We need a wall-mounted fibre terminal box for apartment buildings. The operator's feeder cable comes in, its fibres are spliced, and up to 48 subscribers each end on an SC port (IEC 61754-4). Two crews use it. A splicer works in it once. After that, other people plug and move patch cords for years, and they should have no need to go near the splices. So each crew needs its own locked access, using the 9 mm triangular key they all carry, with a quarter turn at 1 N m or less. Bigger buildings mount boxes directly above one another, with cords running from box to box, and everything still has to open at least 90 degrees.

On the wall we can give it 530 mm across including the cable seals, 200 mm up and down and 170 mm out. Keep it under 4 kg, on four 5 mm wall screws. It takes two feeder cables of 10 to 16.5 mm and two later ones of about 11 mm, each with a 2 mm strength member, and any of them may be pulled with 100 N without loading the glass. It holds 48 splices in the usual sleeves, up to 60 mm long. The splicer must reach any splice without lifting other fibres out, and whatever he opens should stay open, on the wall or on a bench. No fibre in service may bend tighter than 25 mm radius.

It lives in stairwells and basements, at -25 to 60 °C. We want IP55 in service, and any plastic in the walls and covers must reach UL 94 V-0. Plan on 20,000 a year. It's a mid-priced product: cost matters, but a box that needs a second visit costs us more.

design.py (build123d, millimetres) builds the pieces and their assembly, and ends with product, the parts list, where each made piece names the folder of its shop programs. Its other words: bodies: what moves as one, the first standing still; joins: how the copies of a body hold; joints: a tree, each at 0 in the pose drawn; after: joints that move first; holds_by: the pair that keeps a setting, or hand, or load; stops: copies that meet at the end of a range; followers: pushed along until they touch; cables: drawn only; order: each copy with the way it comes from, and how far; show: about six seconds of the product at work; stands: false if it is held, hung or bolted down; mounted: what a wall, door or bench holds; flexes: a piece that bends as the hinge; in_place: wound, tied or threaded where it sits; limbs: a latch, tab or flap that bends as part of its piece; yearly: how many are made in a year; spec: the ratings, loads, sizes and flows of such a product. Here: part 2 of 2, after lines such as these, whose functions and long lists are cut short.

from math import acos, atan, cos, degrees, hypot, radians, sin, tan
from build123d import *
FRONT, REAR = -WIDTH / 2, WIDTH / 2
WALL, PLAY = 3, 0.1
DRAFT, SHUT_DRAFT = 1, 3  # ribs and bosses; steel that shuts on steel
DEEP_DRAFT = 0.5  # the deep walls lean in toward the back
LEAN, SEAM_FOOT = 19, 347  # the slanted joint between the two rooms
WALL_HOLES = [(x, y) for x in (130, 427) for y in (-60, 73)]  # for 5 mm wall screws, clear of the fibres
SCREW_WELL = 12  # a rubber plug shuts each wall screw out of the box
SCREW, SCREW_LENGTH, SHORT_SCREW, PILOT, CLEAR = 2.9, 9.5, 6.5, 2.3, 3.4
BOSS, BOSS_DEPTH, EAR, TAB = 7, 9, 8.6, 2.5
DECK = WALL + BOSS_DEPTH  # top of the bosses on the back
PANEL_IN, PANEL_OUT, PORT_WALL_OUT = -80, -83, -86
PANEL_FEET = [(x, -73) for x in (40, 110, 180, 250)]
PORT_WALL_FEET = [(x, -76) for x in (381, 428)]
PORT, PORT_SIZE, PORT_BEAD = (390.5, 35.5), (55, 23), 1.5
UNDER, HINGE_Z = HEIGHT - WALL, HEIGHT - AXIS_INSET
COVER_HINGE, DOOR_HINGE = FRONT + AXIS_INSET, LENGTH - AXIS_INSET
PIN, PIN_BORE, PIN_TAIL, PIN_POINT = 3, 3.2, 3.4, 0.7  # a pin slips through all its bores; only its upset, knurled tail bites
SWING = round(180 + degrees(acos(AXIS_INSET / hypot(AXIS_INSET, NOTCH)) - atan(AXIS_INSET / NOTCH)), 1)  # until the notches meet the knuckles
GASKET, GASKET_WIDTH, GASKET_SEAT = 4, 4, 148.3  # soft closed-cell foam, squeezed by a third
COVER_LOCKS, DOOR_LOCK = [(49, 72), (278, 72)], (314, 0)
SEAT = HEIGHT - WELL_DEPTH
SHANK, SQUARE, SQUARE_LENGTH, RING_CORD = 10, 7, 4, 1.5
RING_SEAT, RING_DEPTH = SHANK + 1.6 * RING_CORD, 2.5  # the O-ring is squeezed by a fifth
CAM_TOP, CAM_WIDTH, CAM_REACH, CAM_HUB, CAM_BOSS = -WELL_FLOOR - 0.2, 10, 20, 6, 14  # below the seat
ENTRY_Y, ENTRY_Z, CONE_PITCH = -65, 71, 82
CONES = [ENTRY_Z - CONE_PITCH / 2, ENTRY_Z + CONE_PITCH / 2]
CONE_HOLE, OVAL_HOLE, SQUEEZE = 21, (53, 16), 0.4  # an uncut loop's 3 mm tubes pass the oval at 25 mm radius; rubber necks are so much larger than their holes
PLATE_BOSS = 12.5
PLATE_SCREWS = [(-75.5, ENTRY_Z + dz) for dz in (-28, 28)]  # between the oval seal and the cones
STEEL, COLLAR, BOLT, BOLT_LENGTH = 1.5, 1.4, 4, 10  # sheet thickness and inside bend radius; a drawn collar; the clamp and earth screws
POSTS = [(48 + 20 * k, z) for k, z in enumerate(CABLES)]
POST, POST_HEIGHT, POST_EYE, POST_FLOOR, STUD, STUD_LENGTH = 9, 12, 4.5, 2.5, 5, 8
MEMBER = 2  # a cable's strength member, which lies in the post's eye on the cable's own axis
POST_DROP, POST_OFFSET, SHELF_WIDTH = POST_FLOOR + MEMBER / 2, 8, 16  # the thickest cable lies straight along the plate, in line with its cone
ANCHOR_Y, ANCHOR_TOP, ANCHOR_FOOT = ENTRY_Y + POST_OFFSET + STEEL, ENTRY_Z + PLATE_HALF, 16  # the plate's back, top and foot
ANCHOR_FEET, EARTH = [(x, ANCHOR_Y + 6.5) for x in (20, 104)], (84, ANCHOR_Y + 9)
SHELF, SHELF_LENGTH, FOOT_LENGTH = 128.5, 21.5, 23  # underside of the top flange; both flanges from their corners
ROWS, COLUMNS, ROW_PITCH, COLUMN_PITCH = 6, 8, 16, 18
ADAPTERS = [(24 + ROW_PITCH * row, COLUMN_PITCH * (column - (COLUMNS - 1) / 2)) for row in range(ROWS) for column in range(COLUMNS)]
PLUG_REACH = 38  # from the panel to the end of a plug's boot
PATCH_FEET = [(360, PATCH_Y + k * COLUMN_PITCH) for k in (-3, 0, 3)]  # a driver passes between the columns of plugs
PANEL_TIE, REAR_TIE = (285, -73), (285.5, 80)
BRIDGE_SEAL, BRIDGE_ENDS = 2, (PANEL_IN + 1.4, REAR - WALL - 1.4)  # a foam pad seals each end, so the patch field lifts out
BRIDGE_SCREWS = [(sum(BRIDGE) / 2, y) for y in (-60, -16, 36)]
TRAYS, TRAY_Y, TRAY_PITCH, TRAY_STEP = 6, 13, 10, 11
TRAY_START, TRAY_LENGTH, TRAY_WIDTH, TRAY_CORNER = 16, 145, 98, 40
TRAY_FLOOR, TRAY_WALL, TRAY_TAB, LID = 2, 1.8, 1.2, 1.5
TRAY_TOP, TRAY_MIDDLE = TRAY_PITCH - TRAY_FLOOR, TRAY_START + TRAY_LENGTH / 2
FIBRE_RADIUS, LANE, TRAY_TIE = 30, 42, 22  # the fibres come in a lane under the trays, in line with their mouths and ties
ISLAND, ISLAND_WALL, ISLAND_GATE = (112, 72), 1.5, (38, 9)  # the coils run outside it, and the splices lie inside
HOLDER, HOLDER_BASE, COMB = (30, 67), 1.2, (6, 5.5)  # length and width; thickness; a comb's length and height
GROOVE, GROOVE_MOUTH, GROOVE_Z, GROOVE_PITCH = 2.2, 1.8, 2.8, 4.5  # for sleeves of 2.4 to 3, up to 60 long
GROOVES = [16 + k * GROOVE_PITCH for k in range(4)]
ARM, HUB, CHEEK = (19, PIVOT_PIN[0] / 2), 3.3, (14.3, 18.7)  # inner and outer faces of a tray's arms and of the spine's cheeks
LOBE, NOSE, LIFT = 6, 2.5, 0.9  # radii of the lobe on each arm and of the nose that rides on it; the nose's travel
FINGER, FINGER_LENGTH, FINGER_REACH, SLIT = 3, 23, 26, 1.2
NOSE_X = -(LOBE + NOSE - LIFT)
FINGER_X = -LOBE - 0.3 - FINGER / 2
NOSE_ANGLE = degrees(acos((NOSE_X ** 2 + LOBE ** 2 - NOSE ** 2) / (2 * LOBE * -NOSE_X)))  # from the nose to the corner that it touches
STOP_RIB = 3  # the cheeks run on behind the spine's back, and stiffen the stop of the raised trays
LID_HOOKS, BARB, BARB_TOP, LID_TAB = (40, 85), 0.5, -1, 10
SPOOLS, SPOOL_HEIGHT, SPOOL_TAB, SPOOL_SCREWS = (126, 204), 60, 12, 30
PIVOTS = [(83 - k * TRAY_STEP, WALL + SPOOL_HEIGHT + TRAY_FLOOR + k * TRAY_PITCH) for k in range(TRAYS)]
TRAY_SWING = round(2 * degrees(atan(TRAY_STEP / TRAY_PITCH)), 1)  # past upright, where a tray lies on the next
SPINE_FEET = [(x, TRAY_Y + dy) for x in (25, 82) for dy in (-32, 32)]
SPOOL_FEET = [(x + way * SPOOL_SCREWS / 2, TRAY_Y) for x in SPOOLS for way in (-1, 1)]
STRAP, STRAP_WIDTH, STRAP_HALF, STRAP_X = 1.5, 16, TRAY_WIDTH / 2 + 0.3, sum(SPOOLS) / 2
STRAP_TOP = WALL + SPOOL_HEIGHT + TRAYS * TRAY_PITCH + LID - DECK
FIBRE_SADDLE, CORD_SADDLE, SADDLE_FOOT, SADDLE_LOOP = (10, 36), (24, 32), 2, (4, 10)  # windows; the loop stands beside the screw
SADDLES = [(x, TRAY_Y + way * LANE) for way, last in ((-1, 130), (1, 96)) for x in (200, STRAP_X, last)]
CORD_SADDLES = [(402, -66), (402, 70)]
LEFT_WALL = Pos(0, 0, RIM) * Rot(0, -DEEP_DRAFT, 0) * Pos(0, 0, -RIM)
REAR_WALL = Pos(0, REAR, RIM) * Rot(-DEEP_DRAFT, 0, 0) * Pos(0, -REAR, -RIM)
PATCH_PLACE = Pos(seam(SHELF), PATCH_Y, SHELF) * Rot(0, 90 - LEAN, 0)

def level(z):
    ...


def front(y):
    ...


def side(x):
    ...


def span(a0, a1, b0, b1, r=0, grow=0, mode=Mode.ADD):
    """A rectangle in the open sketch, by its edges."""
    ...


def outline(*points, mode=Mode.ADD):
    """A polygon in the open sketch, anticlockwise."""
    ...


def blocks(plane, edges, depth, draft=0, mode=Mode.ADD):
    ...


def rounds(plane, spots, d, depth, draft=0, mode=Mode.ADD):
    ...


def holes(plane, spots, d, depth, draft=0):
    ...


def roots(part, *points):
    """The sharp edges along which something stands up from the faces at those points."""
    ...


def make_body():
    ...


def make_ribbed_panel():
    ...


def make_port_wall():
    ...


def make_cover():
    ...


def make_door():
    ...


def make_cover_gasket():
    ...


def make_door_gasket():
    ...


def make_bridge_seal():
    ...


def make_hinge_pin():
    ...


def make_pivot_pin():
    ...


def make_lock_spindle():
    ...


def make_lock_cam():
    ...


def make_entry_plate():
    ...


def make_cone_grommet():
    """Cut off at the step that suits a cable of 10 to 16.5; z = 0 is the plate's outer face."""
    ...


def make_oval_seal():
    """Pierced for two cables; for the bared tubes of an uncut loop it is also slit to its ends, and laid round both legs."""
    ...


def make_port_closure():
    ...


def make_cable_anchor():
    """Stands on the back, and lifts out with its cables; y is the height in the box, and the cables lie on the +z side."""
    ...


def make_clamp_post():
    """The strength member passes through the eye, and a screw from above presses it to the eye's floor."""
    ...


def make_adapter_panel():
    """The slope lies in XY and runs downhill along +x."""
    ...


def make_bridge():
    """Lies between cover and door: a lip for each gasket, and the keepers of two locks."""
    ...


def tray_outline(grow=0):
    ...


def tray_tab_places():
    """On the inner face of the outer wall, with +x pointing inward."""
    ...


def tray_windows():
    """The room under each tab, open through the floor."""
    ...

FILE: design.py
def make_splice_tray():
    """Pigtails come in at one mouth and the cable's fibres at the other, and meet in the island; the origin is on the pivot."""
    half, end = TRAY_WIDTH / 2, TRAY_START + TRAY_LENGTH
    with BuildPart() as tray:
        with BuildSketch():
            tray_outline()
            with Locations(*[(TRAY_TIE, way * LANE + dy) for way in (-1, 1) for dy in (-3, 3)]):
                Rectangle(4, 2, mode=Mode.SUBTRACT)  # a pair of tie slots in each mouth, where no other tray touches
        extrude(amount=-TRAY_FLOOR)
        # The bend at the pivot end, and the outer wall, which stays open beside it
        for start, x0, x1 in ((TRAY_START, 0, TRAY_START + 10), (-TRAY_CORNER, TRAY_START + 5, end + 1)):
            with BuildPart():
                blocks(level(0), [(start, end, -half, half, TRAY_CORNER)], TRAY_TOP, DRAFT)
                with BuildPart(mode=Mode.SUBTRACT) as track:
                    blocks(level(TRAY_TOP), [(start, end, -half, half, TRAY_CORNER, 0.15 - TRAY_WALL)], -TRAY_TOP, DRAFT)
                    fillet(track.edges().group_by(Axis.Z)[0], TRAY_WALL / 2)
                blocks(level(0), [(x0, x1, -half - 1, half + 1)], TRAY_TOP, DRAFT, Mode.INTERSECT)
        # The island's wall, with a gate at each corner, and two low ribs that locate the splice holder
        with BuildSketch(Plane((TRAY_MIDDLE, 0, 0))):
            RectangleRounded(*ISLAND, FIBRE_RADIUS)
            RectangleRounded(*[size - 2 * ISLAND_WALL for size in ISLAND], FIBRE_RADIUS - ISLAND_WALL, mode=Mode.SUBTRACT)
            for u, v in ((-1, -1), (-1, 1), (1, -1), (1, 1)):
                span(u * ISLAND_GATE[0], u * TRAY_LENGTH, v * ISLAND_GATE[1], v * TRAY_WIDTH, mode=Mode.SUBTRACT)
        extrude(amount=TRAY_TOP, taper=DRAFT)
        fillet([edge for edge in roots(tray.part, (TRAY_MIDDLE, 0, 0)) if edge.center().X > TRAY_START + 12], ISLAND_WALL / 2)
        blocks(Plane((TRAY_MIDDLE, 0, 0)), [(way * (HOLDER[0] / 2 + 0.3), way * (HOLDER[0] / 2 + 1.5), -12, 12) for way in (-1, 1)], 2)
        with BuildSketch(level(TRAY_TOP)), Locations(*tray_tab_places()):
            span(-1, 8.5, -3, 3, 1)
        extrude(amount=-TRAY_TAB)
        add(tray_windows(), mode=Mode.SUBTRACT)
        # Arms with closed eyes; the spine's nose rests against one corner of the lobe when shut, and against the other when raised
        with BuildPart():
            with BuildSketch(front(ARM[1]), front(-ARM[0])):
                root = TRAY_START + 2.7
                outline((0, -TRAY_FLOOR), (root, -TRAY_FLOOR), (root, TRAY_TOP), (0, HUB - 0.1))
                Circle(HUB)
                with BuildSketch():
                    Circle(LOBE)
                    corners = [Vector(2 * LOBE, 0).rotate(Axis.Z, angle) for angle in (180 - TRAY_SWING + NOSE_ANGLE, 180 - NOSE_ANGLE)]
                    outline((0, 0), *corners, mode=Mode.INTERSECT)
                Circle(PIN_BORE / 2, mode=Mode.SUBTRACT)
            extrude(amount=ARM[1] - ARM[0])
            with BuildSketch():  # draft, both ways from the parting
                for way in (-1, 1):
                    span(-2 * LOBE, 2 * root, way * ARM[0], way * ARM[1])
            extrude(amount=TRAY_PITCH, both=True, taper=DRAFT, mode=Mode.INTERSECT)
        # Recesses that the lid hooks into
        blocks(level(-TRAY_FLOOR), [(x - 3.7, x + 3.7, way * (half - 1), way * half) for x in LID_HOOKS for way in (-1, 1)], TRAY_FLOOR + BARB_TOP + BARB + PLAY, mode=Mode.SUBTRACT)
    return tray.part

def make_splice_holder():
    """Four rubber combs on one base: each of eight sleeves is pressed past the lips of two."""
    (length, width), (comb, height), lip = HOLDER, COMB, GROOVE_MOUTH / 2
    with BuildPart() as holder:
        blocks(level(0), [(-length / 2, length / 2, -width / 2, width / 2, 1)], HOLDER_BASE)
        combs = [(u * (length / 2 - 2), u * (length / 2 - 2 - comb), v * (GROOVES[0] - 3), v * (GROOVES[-1] + 3)) for u in (-1, 1) for v in (-1, 1)]
        blocks(level(0), combs, height, DRAFT)
        with BuildSketch(side(0)), Locations(*[(way * y, GROOVE_Z) for y in GROOVES for way in (-1, 1)]):
            top = height - GROOVE_Z
            Circle(GROOVE / 2)
            outline((-lip, 0), (lip, 0), (lip, top - 1), (lip + 0.7, top), (-lip - 0.7, top), (-lip, top - 1))
        extrude(amount=length / 2, both=True, mode=Mode.SUBTRACT)
    return holder.part


def lid_windows():
    """The room over each barb, open through the lid."""
    half = TRAY_WIDTH / 2
    with BuildPart() as windows:
        boxes = [(x - 4.2, x + 4.2, way * (half - 2.5), way * (half + 0.65)) for x in LID_HOOKS for way in (-1, 1)]
        blocks(level(TRAY_TOP + LID), boxes, BARB_TOP - TRAY_TOP - LID, SHUT_DRAFT)
    return windows.part


def make_tray_lid():
    """Its barbs slope both ways, so it peels off by the tab at its tip."""
    half, end = TRAY_WIDTH / 2, TRAY_START + TRAY_LENGTH
    hooks = [side(x) for x in LID_HOOKS]
    with BuildPart() as lid:
        with BuildSketch(level(TRAY_TOP)):
            tray_outline()
            span(end - LID_TAB, end + LID_TAB, -LID_TAB, LID_TAB, 4)
            for x in LID_HOOKS:
                span(x - 7.5, x + 7.5, -half - 2.2, half + 2.2, 1.5)
        extrude(amount=LID)
        with BuildSketch(*hooks):
            outline((half + PLAY, -TRAY_FLOOR), (half + 1.3, -TRAY_FLOOR), (half + 1.9, TRAY_TOP), (half - BARB, TRAY_TOP), (half - BARB, BARB_TOP - 0.3))
            mirror(about=Plane.YZ)
        extrude(amount=3.4, both=True)
        add(lid_windows(), mode=Mode.SUBTRACT)
        with BuildSketch(*hooks):
            outline((half - BARB, BARB_TOP), (half + BARB, BARB_TOP), (half + BARB, BARB_TOP + 2 * BARB))
            mirror(about=Plane.YZ)
        extrude(amount=3.4, both=True)
    return lid.part


def finger_outline(grow, length, mode=Mode.ADD):
    """A detent finger and its nose, about the pivot."""
    back = FINGER_X - FINGER / 2 - grow
    span(back, FINGER_X + FINGER / 2 + grow, -length, 0, mode=mode)
    with BuildSketch(mode=Mode.PRIVATE) as head:
        with Locations((NOSE_X, 0)):
            Circle(NOSE + grow)
        span(back, 0, -LOBE, LOBE, mode=Mode.INTERSECT)
    add(head.sketch, mode=mode)

def make_tray_spine():
    """Two sloping cheeks with a closed bearing and a detent finger for each tray, and a back that stops the top one."""
    (x_low, z_low), (x_top, z_top), (inner, outer) = PIVOTS[0], PIVOTS[-1], CHEEK
    swing, reach, face = radians(TRAY_SWING), 24, TRAY_TOP + LID
    stop_x, stop_z = x_top + reach * cos(swing) - face * sin(swing), z_top + reach * sin(swing) + face * cos(swing)
    base = DECK + TAB
    foot_x = stop_x - 0.5
    back = foot_x - 3.5
    with BuildPart() as spine:
        with BuildSketch(level(base)):
            span(back - STOP_RIB, x_low + 10, -2 * outer, 2 * outer)
            span(0, back, -inner, inner, 1, mode=Mode.SUBTRACT)
            span(foot_x, x_low + 12, -inner, inner, 1, mode=Mode.SUBTRACT)
        extrude(amount=stop_z - base, taper=DEEP_DRAFT)
        with BuildSketch(front(0)):
            toe, top = (x_low + 4.5, z_low + 1.5), (x_top + 4.5 - TRAY_STEP, z_top + 1.5 + TRAY_PITCH)
            outline((0, base), (toe[0] + 0.5, base), toe, top, (stop_x + 0.3, top[1]), (stop_x, stop_z), (0, stop_z))
        extrude(amount=outer, both=True, mode=Mode.INTERSECT)
        # Each finger stands out past the tray's arm, and is slit free of its cheek
        with BuildSketch(front(FINGER_REACH), front(-outer)), Locations(*PIVOTS):
            finger_outline(SLIT / 2, FINGER_LENGTH + 4)
        extrude(amount=FINGER_REACH - outer)
        with BuildSketch(front(0)), Locations(*PIVOTS):
            Circle(PIN_BORE / 2)
            finger_outline(SLIT, FINGER_LENGTH)
            span(FINGER_X - FINGER / 2 - SLIT, NOSE_X + NOSE + 0.4, -FINGER_LENGTH, NOSE + SLIT)
            finger_outline(0, FINGER_LENGTH, Mode.SUBTRACT)
            with Locations(*[(FINGER_X + way * (FINGER + SLIT) / 2, -FINGER_LENGTH) for way in (-1, 1)]):
                Circle(SLIT / 2)
        extrude(amount=FINGER_REACH, both=True, mode=Mode.SUBTRACT)
        blocks(level(DECK), [(back - STOP_RIB - 2.5, x_low + 7.5, -38, 38, 5)], TAB)
        fillet(roots(spine.part, (x_low, 0, base)), TAB / 2)
        holes(level(DECK), [(x, y - TRAY_Y) for x, y in SPINE_FEET], CLEAR, TAB)
    return spine.part


def make_spool():
    """Spare tube is wound round the pair; the lowest tray rests on them."""
    r, web = FIBRE_RADIUS, BOSS_DEPTH
    with BuildPart() as spool:
        rounds(level(SPOOL_HEIGHT), [(0, 0)], 2 * r + 2.1, -SPOOL_HEIGHT, DRAFT)
        with BuildSketch(level(SPOOL_HEIGHT)):
            for turn in (0, 90):
                RectangleRounded(2 * (r + SPOOL_TAB), 16, 4, rotation=turn)
        extrude(amount=-TAB)
        holes(level(SPOOL_HEIGHT), [(0, 0)], 2 * r - 2, web + TAB - SPOOL_HEIGHT, DRAFT)
        holes(level(0), [(0, 0)], 2 * r - 3.6, web, DRAFT)
        fillet(roots(spool.part, (0, 0, web), (0, 0, web + TAB), (r, 0, SPOOL_HEIGHT / 2)), TAB / 2)
        diagonal = Plane.XY.rotated((0, 0, 45))
        holes(diagonal.offset(web), [(way * SPOOL_SCREWS / 2, 0) for way in (-1, 1)], CLEAR, TAB)
    return spool.part


# Bought parts
def make_strap():
    """Hook-and-loop tape, screwed down under two saddles, and up both sides of the trays."""
    with BuildPart() as tape:
        with BuildSketch(side(0)):
            span(-STRAP_HALF - STRAP, STRAP_HALF + STRAP, 0, STRAP_TOP)
            span(-STRAP_HALF, STRAP_HALF, STRAP, STRAP_TOP, mode=Mode.SUBTRACT)
        extrude(amount=STRAP_WIDTH / 2, both=True)
        holes(level(0), [(0, -LANE), (0, LANE)], CLEAR, STRAP)
    return tape.part


def make_strap_end():
    """The tape's free end, which lies over the lid and clings to the other side."""
    with BuildPart() as tape:
        with BuildSketch(side(0)):
            span(-STRAP_HALF - STRAP, STRAP_HALF + STRAP, STRAP_TOP, STRAP_TOP + STRAP)
            span(STRAP_HALF + STRAP, STRAP_HALF + 2 * STRAP, STRAP_TOP - 25, STRAP_TOP + STRAP)
        extrude(amount=STRAP_WIDTH / 2, both=True)
    return tape.part


def make_saddle(size):
    """A wire saddle on one screw; fibres are laid in through the slit at its top."""
    (width, height), (near, far), wall = size, SADDLE_LOOP, 1.5
    with BuildPart() as saddle:
        blocks(level(0), [(-near - 1, far, -width / 2 - wall, width / 2 + wall, 1)], SADDLE_FOOT)
        with BuildSketch(side(near)):
            span(-width / 2, width / 2, SADDLE_FOOT, SADDLE_FOOT + height, 3, wall)
            span(-width / 2, width / 2, SADDLE_FOOT, SADDLE_FOOT + height, 3, mode=Mode.SUBTRACT)
            span(-0.25, 0.25, height, 2 * height, mode=Mode.SUBTRACT)
        extrude(amount=far - near)
        holes(level(0), [(0, 0)], CLEAR, SADDLE_FOOT)
    return saddle.part


def make_adapter():
    """SC simplex, IEC 61754-4; the flange bears on z = 0, and two spring clips catch behind the panel."""
    with BuildPart() as adapter:
        blocks(level(-12.2), [(-4.65, 4.65, -6.4, 6.4)], 27.4)
        blocks(level(0), [(-4.65, 4.65, -7.5, 7.5)], 3)
        for z, depth in ((15.2, -12.5), (-12.2, 12.5)):
            blocks(level(z), [(-3.75, 3.75, -4.55, 4.55)], depth, mode=Mode.SUBTRACT)
            blocks(level(z), [(-5, -3, -1.05, 1.05)], depth / 2, mode=Mode.SUBTRACT)
        blocks(level(-8), [(-2, 2, way * 4.1, way * 4.6) for way in (-1, 1)], 1)  # hooks for the plug
        rounds(level(-5.5), [(0, 0)], 4.6, 14)
        holes(level(-5.5), [(0, 0)], 2.5, 14)
        with BuildSketch(side(0)):
            outline((6.1, -8), (6.4, -8), (7.1, -STEEL - 0.05), (6.8, -STEEL - 0.05))
            mirror(about=Plane.YZ)
        extrude(amount=2, both=True)
    return adapter.part


def make_pigtail_plug():
    """SC plug, IEC 61754-4, as it sits in the back of an adapter."""
    with BuildPart() as plug:
        blocks(level(0.2), [(-3.7, 3.7, -4.5, 4.5)], -25)
        blocks(level(-6.2), [(-4.6, -3, -0.9, 0.9)], -5)
        blocks(level(-8.3), [(-2.2, 2.2, way * 4, way * 5) for way in (-1, 1)], 1.35, mode=Mode.SUBTRACT)
        holes(level(0.2), [(0, 0)], 5, -6.5)
        rounds(level(1.5), [(0, 0)], 2.48, -8)
        rounds(level(-24.8), [(0, 0)], 6, 24.8 - PLUG_REACH, 7)
    return plug.part


def make_dust_cap():
    with BuildPart() as cap:
        blocks(level(6), [(-3.6, 3.6, -4.4, 4.4)], 9.2)
        blocks(level(15.2), [(-4.65, 4.65, -6, 6)], 1.2)
        blocks(level(16.4), [(-0.8, 0.8, -3.5, 3.5)], 5)
        holes(level(6), [(0, 0)], 4.56, 8)
    return cap.part


def make_well_plug():
    with BuildPart() as plug:
        rounds(level(0), [(0, 0)], SCREW_WELL + 3, 1.5)
        rounds(level(0), [(0, 0)], SCREW_WELL + 2 * SQUEEZE, -4)
        chamfer(plug.faces().sort_by(Axis.Z)[0].edges(), 0.9)
        holes(level(0), [(0, 0)], SCREW_WELL - 4, -4)
        blocks(level(1.5), [(-4, 4, -1, 1)], 8)  # pull tab
    return plug.part


def make_screw(length=SCREW_LENGTH):
    with BuildPart() as screw:
        with BuildSketch(Plane.XZ):
            outline((0, -length), (0.3, -length), (SCREW / 2, 2.3 - length), (SCREW / 2, 0), (2.75, 0), (2.75, 1.4), (1.8, 2.4), (0, 2.4))
        revolve(axis=Axis.Z)
    return screw.part


def make_clamp_screw():
    with BuildPart() as screw:
        with BuildSketch(Plane.XZ):
            outline((0, -BOLT_LENGTH), (1.55, -BOLT_LENGTH), (BOLT / 2, 0.5 - BOLT_LENGTH), (BOLT / 2, 0), (4, 0), (4, 1.4), (2.45, 3.1), (0, 3.1))
        revolve(axis=Axis.Z)
    return screw.part


def make_post_nut():
    with BuildPart() as nut:
        with BuildSketch():
            RegularPolygon(4, 6, major_radius=False)
            Circle(STUD / 2, mode=Mode.SUBTRACT)
        extrude(amount=4.7)
    return nut.part


def make_earth_washer():
    with BuildPart() as washer:
        rounds(level(0), [(0, 0)], 9, 0.8)
        holes(level(0), [(0, 0)], 4.3, 0.8)
    return washer.part


def make_o_ring():
    with BuildPart() as ring:
        Torus((SHANK + RING_CORD) / 2, RING_CORD / 2)
    return ring.part


if __name__ == "__main__":
    screw, adapter, tray, spool, spindle, cam = make_screw(), make_adapter(), make_splice_tray(), make_spool(), make_lock_spindle(), make_lock_cam()
    cone, closure, ring, pivot_pin, holder = make_cone_grommet(), make_port_closure(), make_o_ring(), make_pivot_pin(), make_splice_holder()
    plug, cap, well_plug, bridge_seal = make_pigtail_plug(), make_dust_cap(), make_well_plug(), make_bridge_seal()
    post, nut, clamp_screw = make_clamp_post(), make_post_nut(), make_clamp_screw()
    fibre_saddle, cord_saddle = make_saddle(FIBRE_SADDLE), make_saddle(CORD_SADDLE)
    ports = [PATCH_PLACE * Pos(x, y, STEEL) for x, y in ADAPTERS]
    locks = [Pos(x, y, SEAT) for x, y in (*COVER_LOCKS, DOOR_LOCK)]
    trays = [Pos(x, TRAY_Y, z) for x, z in PIVOTS]
    posts = [Pos(x, ENTRY_Y, z - POST_DROP) for x, z in POSTS]
    fibre_saddles = [Pos(x, y, DECK + STRAP * (x == STRAP_X)) for x, y in SADDLES]
    cord_saddles = [Pos(x, y, DECK) * Rot(0, 0, turn) for (x, y), turn in zip(CORD_SADDLES, (-90, 90))]
    outward, inward, flipped = Rot(0, -90, 0), Rot(0, 90, 0), Rot(180, 0, 0)
    assembly = Compound(children=[
        Location() * make_body(),  # Body-1
        Location() * make_ribbed_panel(),  # Ribbed panel-1
        Location() * make_port_wall(),  # Port wall-1
        Location() * make_cover(),  # Cover-1
        Location() * make_door(),  # Door-1
        Pos(0, 0, GASKET_SEAT - GASKET) * make_cover_gasket(),  # Cover gasket-1
        Pos(0, 0, GASKET_SEAT - GASKET) * make_door_gasket(),  # Door gasket-1
        Pos(1.5, COVER_HINGE, HINGE_Z) * inward * make_hinge_pin(),  # Hinge pin-1
        *[place * Pos(0, -ARM[1], 0) * Rot(-90, 0, 0) * pivot_pin for place in trays],  # Pivot pin
        Pos(DOOR_HINGE, FRONT, HINGE_Z) * Rot(-90, 0, 0) * pivot_pin,  # Pivot pin-7
        Pos(DOOR_HINGE, REAR, HINGE_Z) * Rot(90, 0, 0) * pivot_pin,  # Pivot pin-8
        *[place * spindle for place in locks],  # Lock spindle
        *[place * Rot(0, 0, turn) * cam for place, turn in zip(locks, (-90, -90, 90))],  # Lock cam
        *[place * Pos(0, 0, RING_CORD / 2 + PLAY - RING_DEPTH) * ring for place in locks],  # O-ring
        LEFT_WALL * make_entry_plate(),  # Entry plate-1
        *[LEFT_WALL * Pos(0, ENTRY_Y, z) * outward * cone for z in CONES],  # Cone grommet
        LEFT_WALL * Pos(0, ENTRY_Y, ENTRY_Z) * outward * make_oval_seal(),  # Oval seal-1
        Pos(PORT[0], PORT_WALL_OUT, PORT[1]) * Rot(90, 0, 0) * closure,  # Port closure-1
        REAR_WALL * Pos(PORT[0], REAR, PORT[1]) * Rot(-90, 0, 0) * closure,  # Port closure-2
        *[Pos(x, y, DECK) * well_plug for x, y in WALL_HOLES],  # Well plug
        front(ANCHOR_Y).location * make_cable_anchor(),  # Cable anchor-1
        *[place * post for place in posts],  # Clamp post
        *[place * Pos(0, 0, -STEEL) * flipped * nut for place in posts],  # Post nut
        *[place * Pos(0, 0, POST_FLOOR + MEMBER + BOLT_LENGTH) * clamp_screw for place in posts],  # Clamp screw
        Pos(*EARTH, DECK + STEEL) * make_earth_washer(),  # Earth washer-1
        Pos(*EARTH, DECK + STEEL + 0.8) * clamp_screw,  # Earth screw-1
        PATCH_PLACE * make_adapter_panel(),  # Adapter panel-1
        Location() * make_bridge(),  # Bridge-1
        *[front(y).location * bridge_seal for y in (BRIDGE_ENDS[0], BRIDGE_ENDS[1] + BRIDGE_SEAL)],  # Bridge seal
        *[place * adapter for place in ports],  # Adapter
        *[place * plug for place in ports],  # Pigtail plug
        *[place * cap for place in ports],  # Dust cap
        Pos(0, TRAY_Y, 0) * make_tray_spine(),  # Tray spine-1
        *[place * tray for place in trays],  # Splice tray
        *[place * Pos(TRAY_MIDDLE, 0, 0) * holder for place in trays],  # Splice holder
        trays[-1] * make_tray_lid(),  # Tray lid-1
        *[Pos(x, TRAY_Y, WALL) * Rot(0, 0, -45) * spool for x in SPOOLS],  # Spool
        Pos(STRAP_X, TRAY_Y, DECK) * make_strap(),  # Strap-1
        Pos(STRAP_X, TRAY_Y, DECK) * make_strap_end(),  # Strap end-1
        *[place * fibre_saddle for place in fibre_saddles],  # Fibre saddle
        *[place * cord_saddle for place in cord_saddles],  # Cord saddle
        *[place * Pos(0, 0, SADDLE_FOOT) * screw for place in fibre_saddles + cord_saddles],  # Saddle screw
        *[place * Pos(0, 0, CAM_TOP - CAM_HUB) * flipped * screw for place in locks],  # Cam screw
        *[Pos(x, y, SHELF) * flipped * screw for x, y in BRIDGE_SCREWS],  # Bridge screw
        *[Pos(x, y, DECK + STEEL) * screw for x, y in ANCHOR_FEET],  # Anchor screw
        *[LEFT_WALL * Pos(PLATE_BOSS + TAB, y, z) * inward * screw for y, z in PLATE_SCREWS],  # Plate screw
        *[Pos(x, y, DECK + STEEL) * screw for x, y in PATCH_FEET],  # Patch screw
        Pos(*REAR_TIE, SHELF + STEEL) * screw,  # Patch screw-4
        *[Pos(x, y, DECK + TAB) * screw for x, y in SPINE_FEET + SPOOL_FEET],  # Organiser screw
        *[Pos(x, y, DECK + TAB) * screw for x, y in PORT_WALL_FEET + PANEL_FEET],  # Front screw
        Pos(*PANEL_TIE, SHELF + STEEL + TAB) * make_screw(SHORT_SCREW),  # Tie screw-1
    ])


def copies(name, last, first=1):
    return [f"{name}-{k}" for k in range(first, last + 1)]


def made(name, material, finish, **more):
    return {name: {"folder": name.lower().replace(" ", "_"), "material": material, "finish": finish, **more}}


def lock_steps(first, last):
    return [{"put": copies(name, last, first), "from": way, "travel": 20} for name, way in (("O-ring", UP), ("Lock spindle", UP), ("Lock cam", DOWN), ("Cam screw", DOWN))]


def bundle(number):
    """A tray's eight pigtails in their wrap: through the saddles of one lane, and up in a loop to the tie in the tray's mouth."""
    way, place = (-1, 1)[number > TRAYS / 2], (number - 1) % 3
    (x, z), y, r = PIVOTS[number - 1], TRAY_Y + way * LANE, FIBRE_RADIUS
    mouth, height, low = x + TRAY_START, DECK + 12 + 9 * place, z + 2 - 2 * r - 1
    return [["box", [SADDLES[0][0] + SADDLE_LOOP[1], y, height], LEFT], ["box", [mouth + 46, y, height], LEFT], ["box", [mouth, y, low], LEFT],
            ["box", [mouth - r - 0.5, y + 4 * (place - 1), low + r + 0.5], UP], [f"tray {number}", [mouth, y, z + 2], RIGHT], [f"tray {number}", [mouth + 10, y, z + 2], RIGHT]]


def pigtail(k):
    """The front four columns feed the lower trays and the rear four the upper ones, two rows to a tray."""
    row, column = divmod(k, COLUMNS)
    rear = column >= COLUMNS / 2
    number = TRAYS // 2 * (1 + rear) - row // 2
    (x, z), boot = PIVOTS[number - 1], (PATCH_PLACE * Pos(*ADAPTERS[k], STEEL - PLUG_REACH)).position
    track = [x + TRAY_MIDDLE + 30, TRAY_Y + (-1, 1)[rear] * (LANE + column % 4), z + 1 + row % 2]
    return {"d": 0.9, "finish": "yellow plastic", "through": [["box", list(boot), [-v for v in NORMAL]], *bundle(number), [f"tray {number}", track, RIGHT]]}


PORTS = len(ADAPTERS)
UP, DOWN, LEFT, RIGHT = [0, 0, 1], [0, 0, -1], [-1, 0, 0], [1, 0, 0]
NORMAL = [cos(radians(LEAN)), 0, sin(radians(LEAN))]
INWARD, OUTWARD = ([way * cos(radians(DEEP_DRAFT)), 0, way * sin(radians(DEEP_DRAFT))] for way in (1, -1))
SHELL, GREY = "PC-ABS V0", "#d3d4d9 plastic"  # RAL 7035
COVER_OPEN = {"cover": 120}

product = {
    "name": "48-fibre indoor optical terminal box",
    "yearly": 20000,
    "pieces": {
        **{k: v for name in ("Body", "Ribbed panel", "Port wall", "Cover", "Door", "Entry plate", "Bridge") for k, v in made(name, SHELL, GREY).items()},
        **{k: v for name in ("Splice tray", "Tray spine", "Spool") for k, v in made(name, "ABS V0", "#ecece8 plastic").items()},
        **{k: v for name in ("Cone grommet", "Oval seal", "Port closure", "Splice holder") for k, v in made(name, "rubber EPDM", "black rubber").items()},
        **{k: v for name in ("Cover gasket", "Door gasket", "Bridge seal") for k, v in made(name, "foam", "dark grey foam").items()},
        **made("Tray lid", "PC", "clear"),
        **made("Lock spindle", "PA6-GF30 V0", GREY),
        **made("Lock cam", "PA6-GF30 V0", "black plastic"),
        **made("Hinge pin", "stainless steel 304", "stainless steel"),
        **made("Pivot pin", "stainless steel 304", "stainless steel"),
        **made("Adapter panel", "galvanised steel DX51D", "zinc steel"),
        **made("Cable anchor", "steel DC01", "zinc steel", threads=[
            {"male": False, "d": BOLT, "pitch": 0.7, "from": [EARTH[0], DECK + STEEL, ANCHOR_Y - EARTH[1]], "to": [EARTH[0], DECK - COLLAR, ANCHOR_Y - EARTH[1]]}]),
        **made("Clamp post", "cold-heading steel C10C", "zinc steel"),
        "Adapter": {"bought": "SC/APC simplex adapter with spring clips, IEC 61754-4", "material": "PBT-GF30", "finish": "#1f9d55 plastic", "grams": 4},
        "Pigtail plug": {"bought": "SC/APC pigtail, 0.9 mm single-mode fibre", "material": "PBT-GF30", "finish": "#1f9d55 plastic", "grams": 4},
        "Dust cap": {"bought": "SC adapter dust cap", "material": "LDPE", "finish": "black plastic"},
        **{name: {"bought": "back-to-back hook-and-loop strap 16 mm", "material": "fabric", "finish": "black fabric"} for name in ("Strap", "Strap end")},
        **{name: {"bought": f"screw-mount nylon wire saddle {width} x {height}", "material": "PA6", "finish": "#ecece8 plastic"}
           for name, (width, height) in (("Fibre saddle", FIBRE_SADDLE), ("Cord saddle", CORD_SADDLE))},
        "Well plug": {"bought": "rubber pull-tab plug for a 12 mm hole", "material": "rubber EPDM", "finish": "black rubber"},
        "O-ring": {"bought": "ORING 10x1.5", "material": "rubber EPDM"},
        "Clamp screw": {"bought": "ISO7045 M4x10"},
        "Earth screw": {"bought": "ISO7045 M4x10"},
        "Earth washer": {"bought": "ISO7089 M4"},
        "Post nut": {"bought": "ISO4032 M5"},
        **{f"{name} screw": {"bought": "TAPPING 2.9x9.5"} for name in ("Cam", "Bridge", "Anchor", "Plate", "Patch", "Organiser", "Saddle", "Front")},
        "Tie screw": {"bought": "TAPPING 2.9x6.5"},
    },

    "bodies": {
        "box": ["Body-1"],
        "cover": ["Cover-1", "Cover gasket-1", "O-ring-1", "O-ring-2"],
        "door": ["Door-1", "Door gasket-1", "O-ring-3"],
        **{name: [f"Lock spindle-{k}", f"Lock cam-{k}", f"Cam screw-{k}"] for k, name in enumerate(("left lock", "right lock", "door lock"), 1)},
        "strap end": ["Strap end-1"],
        **{f"tray {k}": [f"Splice tray-{k}", f"Splice holder-{k}", f"Pivot pin-{k}"] + ["Tray lid-1"] * (k == TRAYS) for k in range(1, TRAYS + 1)},
    },

    "joins": [
        ["Cover gasket-1", "Cover-1", "glue"], ["Door gasket-1", "Door-1", "glue"], ["Hinge pin-1", "Ribbed panel-1", "press"],
        *[[name, "Body-1", "press"] for name in copies("Pivot pin", TRAYS + 2, TRAYS + 1) + copies("Well plug", 4)],
        # Neutral silicone is dispensed into the seams' grooves and rebates before the empty shell is screwed together; it is not drawn
        *[[name, "Body-1", "glue"] for name in ("Ribbed panel-1", "Port wall-1", "Entry plate-1")],
        *[[name, "Ribbed panel-1", "glue"] for name in ("Port wall-1", "Entry plate-1")],
        *[[name, "Bridge-1", "glue"] for name in copies("Bridge seal", 2)],
        *[[seal, "Entry plate-1", "snap"] for seal in copies("Cone grommet", 2) + ["Oval seal-1"]],
        ["Port closure-1", "Port wall-1", "snap"], ["Port closure-2", "Body-1", "snap"], ["Tray lid-1", f"Splice tray-{TRAYS}", "snap"],
        *[join for k in range(1, PORTS + 1) for join in (
            [f"Adapter-{k}", "Adapter panel-1", "snap"], [f"Pigtail plug-{k}", f"Adapter-{k}", "snap"], [f"Dust cap-{k}", f"Adapter-{k}", "press"])],
        *[[f"{name}-{k}", f"Splice tray-{k}", how] for k in range(1, TRAYS + 1) for name, how in (("Splice holder", "glue"), ("Pivot pin", "press"))],
    ],
    "joints": [
        {"name": "cover", "type": "hinge", "on": "box", "moves": "cover", "at": [0, COVER_HINGE, HINGE_Z], "axis": [1, 0, 0], "range": [0, SWING],
         "holds_by": "hand"},
        {"name": "door", "type": "hinge", "on": "box", "moves": "door", "at": [DOOR_HINGE, 0, HINGE_Z], "axis": [0, 1, 0], "range": [0, SWING],
         "holds_by": "hand"},
        # At 90 each cam reaches 8 mm under its keeper and holds its lid shut
        *[{"name": name, "type": "hinge", "on": on, "moves": name, "at": [*at, SEAT], "axis": UP, "range": [0, 90], "holds_by": [f"O-ring-{k}", f"Lock spindle-{k}"]}
          for k, (name, on, at) in enumerate(zip(("left lock", "right lock", "door lock"), ("cover", "cover", "door"), (*COVER_LOCKS, DOOR_LOCK)), 1)],
        # Strap and strap end are one limp tape, whose end is peeled off and folded back
        {"name": "strap", "type": "hinge", "on": "box", "moves": "strap end", "at": [STRAP_X, TRAY_Y - STRAP_HALF - STRAP, DECK + STRAP_TOP], "axis": [1, 0, 0],
         "range": [0, 110], "after": COVER_OPEN, "flexes": "Strap end-1", "holds_by": ["Strap end-1", "Strap-1"]},
        *[{"name": f"tray {k}", "type": "hinge", "on": "box", "moves": f"tray {k}", "at": [x, TRAY_Y, z], "axis": [0, -1, 0], "range": [0, TRAY_SWING],
           "after": {**COVER_OPEN, "strap": 110, **{f"tray {n}": TRAY_SWING for n in range(TRAYS, k, -1)}}, "holds_by": [f"Splice tray-{k}", "Tray spine-1"]}
          for k, (x, z) in enumerate(PIVOTS, 1)],
    ],
    "limbs": [{"name": f"detent {k}", "of": "Tray spine-1", "box": [[x + FINGER_X - FINGER / 2 - 0.8, -FINGER_REACH - 1, z + 0.5 - FINGER_LENGTH], [x + NOSE_X + NOSE + 0.2, FINGER_REACH + 1, z + NOSE + 0.3]],
               "at": [x + FINGER_X, 0, z - FINGER_LENGTH], "axis": [0, -1, 0], "range": [0, 2.4]} for k, (x, z) in enumerate(PIVOTS, 1)],
    "followers": [{"joint": f"detent {k}", "between": [f"detent {k}", f"Splice tray-{k}"], "toward": -1} for k in range(1, TRAYS + 1)],
    "cables": [pigtail(k) for k in range(PORTS)] + [{"d": 4, "finish": "white plastic", "through": bundle(k)} for k in range(1, TRAYS + 1)],
    "stops": [
        {"joint": "cover", "at": SWING, "between": ["Cover-1", "Ribbed panel-1"]},
        {"joint": "door", "at": SWING, "between": ["Door-1", "Body-1"]},
        *[{"joint": name, "at": at, "between": [f"Lock cam-{k}", lid]}
          for k, (name, lid) in enumerate((("left lock", "Cover-1"), ("right lock", "Cover-1"), ("door lock", "Door-1")), 1) for at in (0, 90)],
        {"joint": f"tray {TRAYS}", "at": TRAY_SWING, "between": ["Tray lid-1", "Tray spine-1"]},
        *[{"joint": f"tray {k}", "at": TRAY_SWING, "between": [f"Splice tray-{k}", f"Splice tray-{k + 1}"]} for k in range(1, TRAYS)],
    ],
    "order": [
        {"put": ["Body-1"]},
        {"put": ["Port wall-1"], "from": UP, "travel": 150},
        {"group": "front", "steps": [
            {"put": ["Entry plate-1"]},
            {"put": copies("Cone grommet", 2) + ["Oval seal-1"], "from": OUTWARD, "travel": 15},
            {"put": ["Ribbed panel-1"], "from": [0, -1, 0], "travel": 30},
            {"put": copies("Plate screw", 2), "from": INWARD, "travel": 15}]},
        {"put": ["@front"], "from": [0, -1, 0], "travel": 60},
        {"put": copies("Front screw", 6) + copies("Well plug", 4), "from": UP, "travel": 150},
        {"put": ["Port closure-1"], "from": [0, -1, 0], "travel": 15},
        {"put": ["Port closure-2"], "from": [0, 1, 0], "travel": 15},
        {"put": ["Tray spine-1", "Strap-1", *copies("Spool", 2), *copies("Cord saddle", 2)], "from": UP, "travel": 150},
        {"put": copies("Fibre saddle", len(SADDLES)), "from": UP, "travel": 150},
        {"put": copies("Organiser screw", 8) + copies("Saddle screw", len(SADDLES) + 2), "from": UP, "travel": 150},
        *[step for k in range(1, TRAYS + 1) for step in (
            {"put": [f"Splice tray-{k}"], "from": UP, "travel": 100},
            {"put": [f"Pivot pin-{k}"], "from": [0, -1, 0], "travel": 46},
            {"put": [f"Splice holder-{k}"], "from": UP, "travel": 100})],
        {"put": ["Tray lid-1"], "from": UP, "travel": 40},
        {"group": "patch field", "steps": [
            {"put": ["Adapter panel-1"]},
            {"put": ["Bridge-1"], "from": UP, "travel": 20},
            {"put": copies("Bridge screw", 3), "from": DOWN, "travel": 12},
            {"put": ["Bridge seal-1"], "from": [0, -1, 0], "travel": 10},
            {"put": ["Bridge seal-2"], "from": [0, 1, 0], "travel": 10},
            {"put": copies("Adapter", PORTS), "from": NORMAL, "travel": 20},
            {"put": copies("Pigtail plug", PORTS), "from": [-v for v in NORMAL], "travel": 20}]},
        {"put": ["@patch field"], "path": [[9, 0, 0], [0, 0, 150]]},  # it comes out again this way, for its plugs to be cleaned or changed
        {"put": copies("Patch screw", 4) + ["Tie screw-1"], "from": UP, "travel": 150},
        {"put": copies("Dust cap", PORTS), "from": NORMAL, "travel": 20},
        {"put": ["Strap end-1"], "in_place": "wound"},  # it came in with the strap, and is only laid over the lid here
        {"group": "anchor", "steps": [
            {"put": ["Cable anchor-1"]},
            {"put": copies("Clamp post", 4) + ["Earth washer-1"], "from": UP, "travel": 12},
            {"put": copies("Post nut", 4), "from": DOWN, "travel": 8}]},
        {"put": ["@anchor"], "from": UP, "travel": 150},
        {"put": copies("Anchor screw", 2) + copies("Clamp screw", 4) + ["Earth screw-1"], "from": UP, "travel": 150},
        {"group": "cover", "steps": [{"put": ["Cover-1"]}, {"put": ["Cover gasket-1"], "from": DOWN, "travel": 20}, *lock_steps(1, 2)]},
        {"put": ["@cover"], "from": UP, "travel": 30},
        {"put": ["Hinge pin-1"], "from": [-1, 0, 0], "travel": 300},
        {"group": "door", "steps": [{"put": ["Door-1"]}, {"put": ["Door gasket-1"], "from": DOWN, "travel": 20}, *lock_steps(3, 3)]},
        {"put": ["@door"], "from": UP, "travel": 30},
        {"put": ["Pivot pin-7"], "from": [0, -1, 0], "travel": 45},
        {"put": ["Pivot pin-8"], "from": [0, 1, 0], "travel": 45},
    ],
    "show": [
        {"move": {"cover": 180, "door": 130}, "seconds": 1.4},
        {"move": {"strap": 110}, "seconds": 0.4},
        *[{"move": {f"tray {k}": TRAY_SWING}, "seconds": 0.6} for k in (6, 5, 4)],
        {"move": {f"tray {k}": 0 for k in (6, 5, 4)}, "seconds": 0.7},
        {"move": {"strap": 0}, "seconds": 0.3},
        {"move": {"cover": 0, "door": 0}, "seconds": 1},
        {"move": {"left lock": 90, "right lock": 90, "door lock": 90}, "seconds": 0.7},
    ],
    "stands": False,
    "mounted": ["Body-1"],  # by the installer's four wall screws, under the well plugs
    # IP55 holds only until the port closures are cut for cords
    "spec": {"size": [None, 180, 150], "grams": 3200, "ip": 55, "celsius": [-25, 60], "mates": [["Adapter-1", "SC adapter"]],
             "loads": [{"on": post, "newtons": 100, "way": [-1, 0, 0]} for post in copies("Clamp post", 4)]},
}
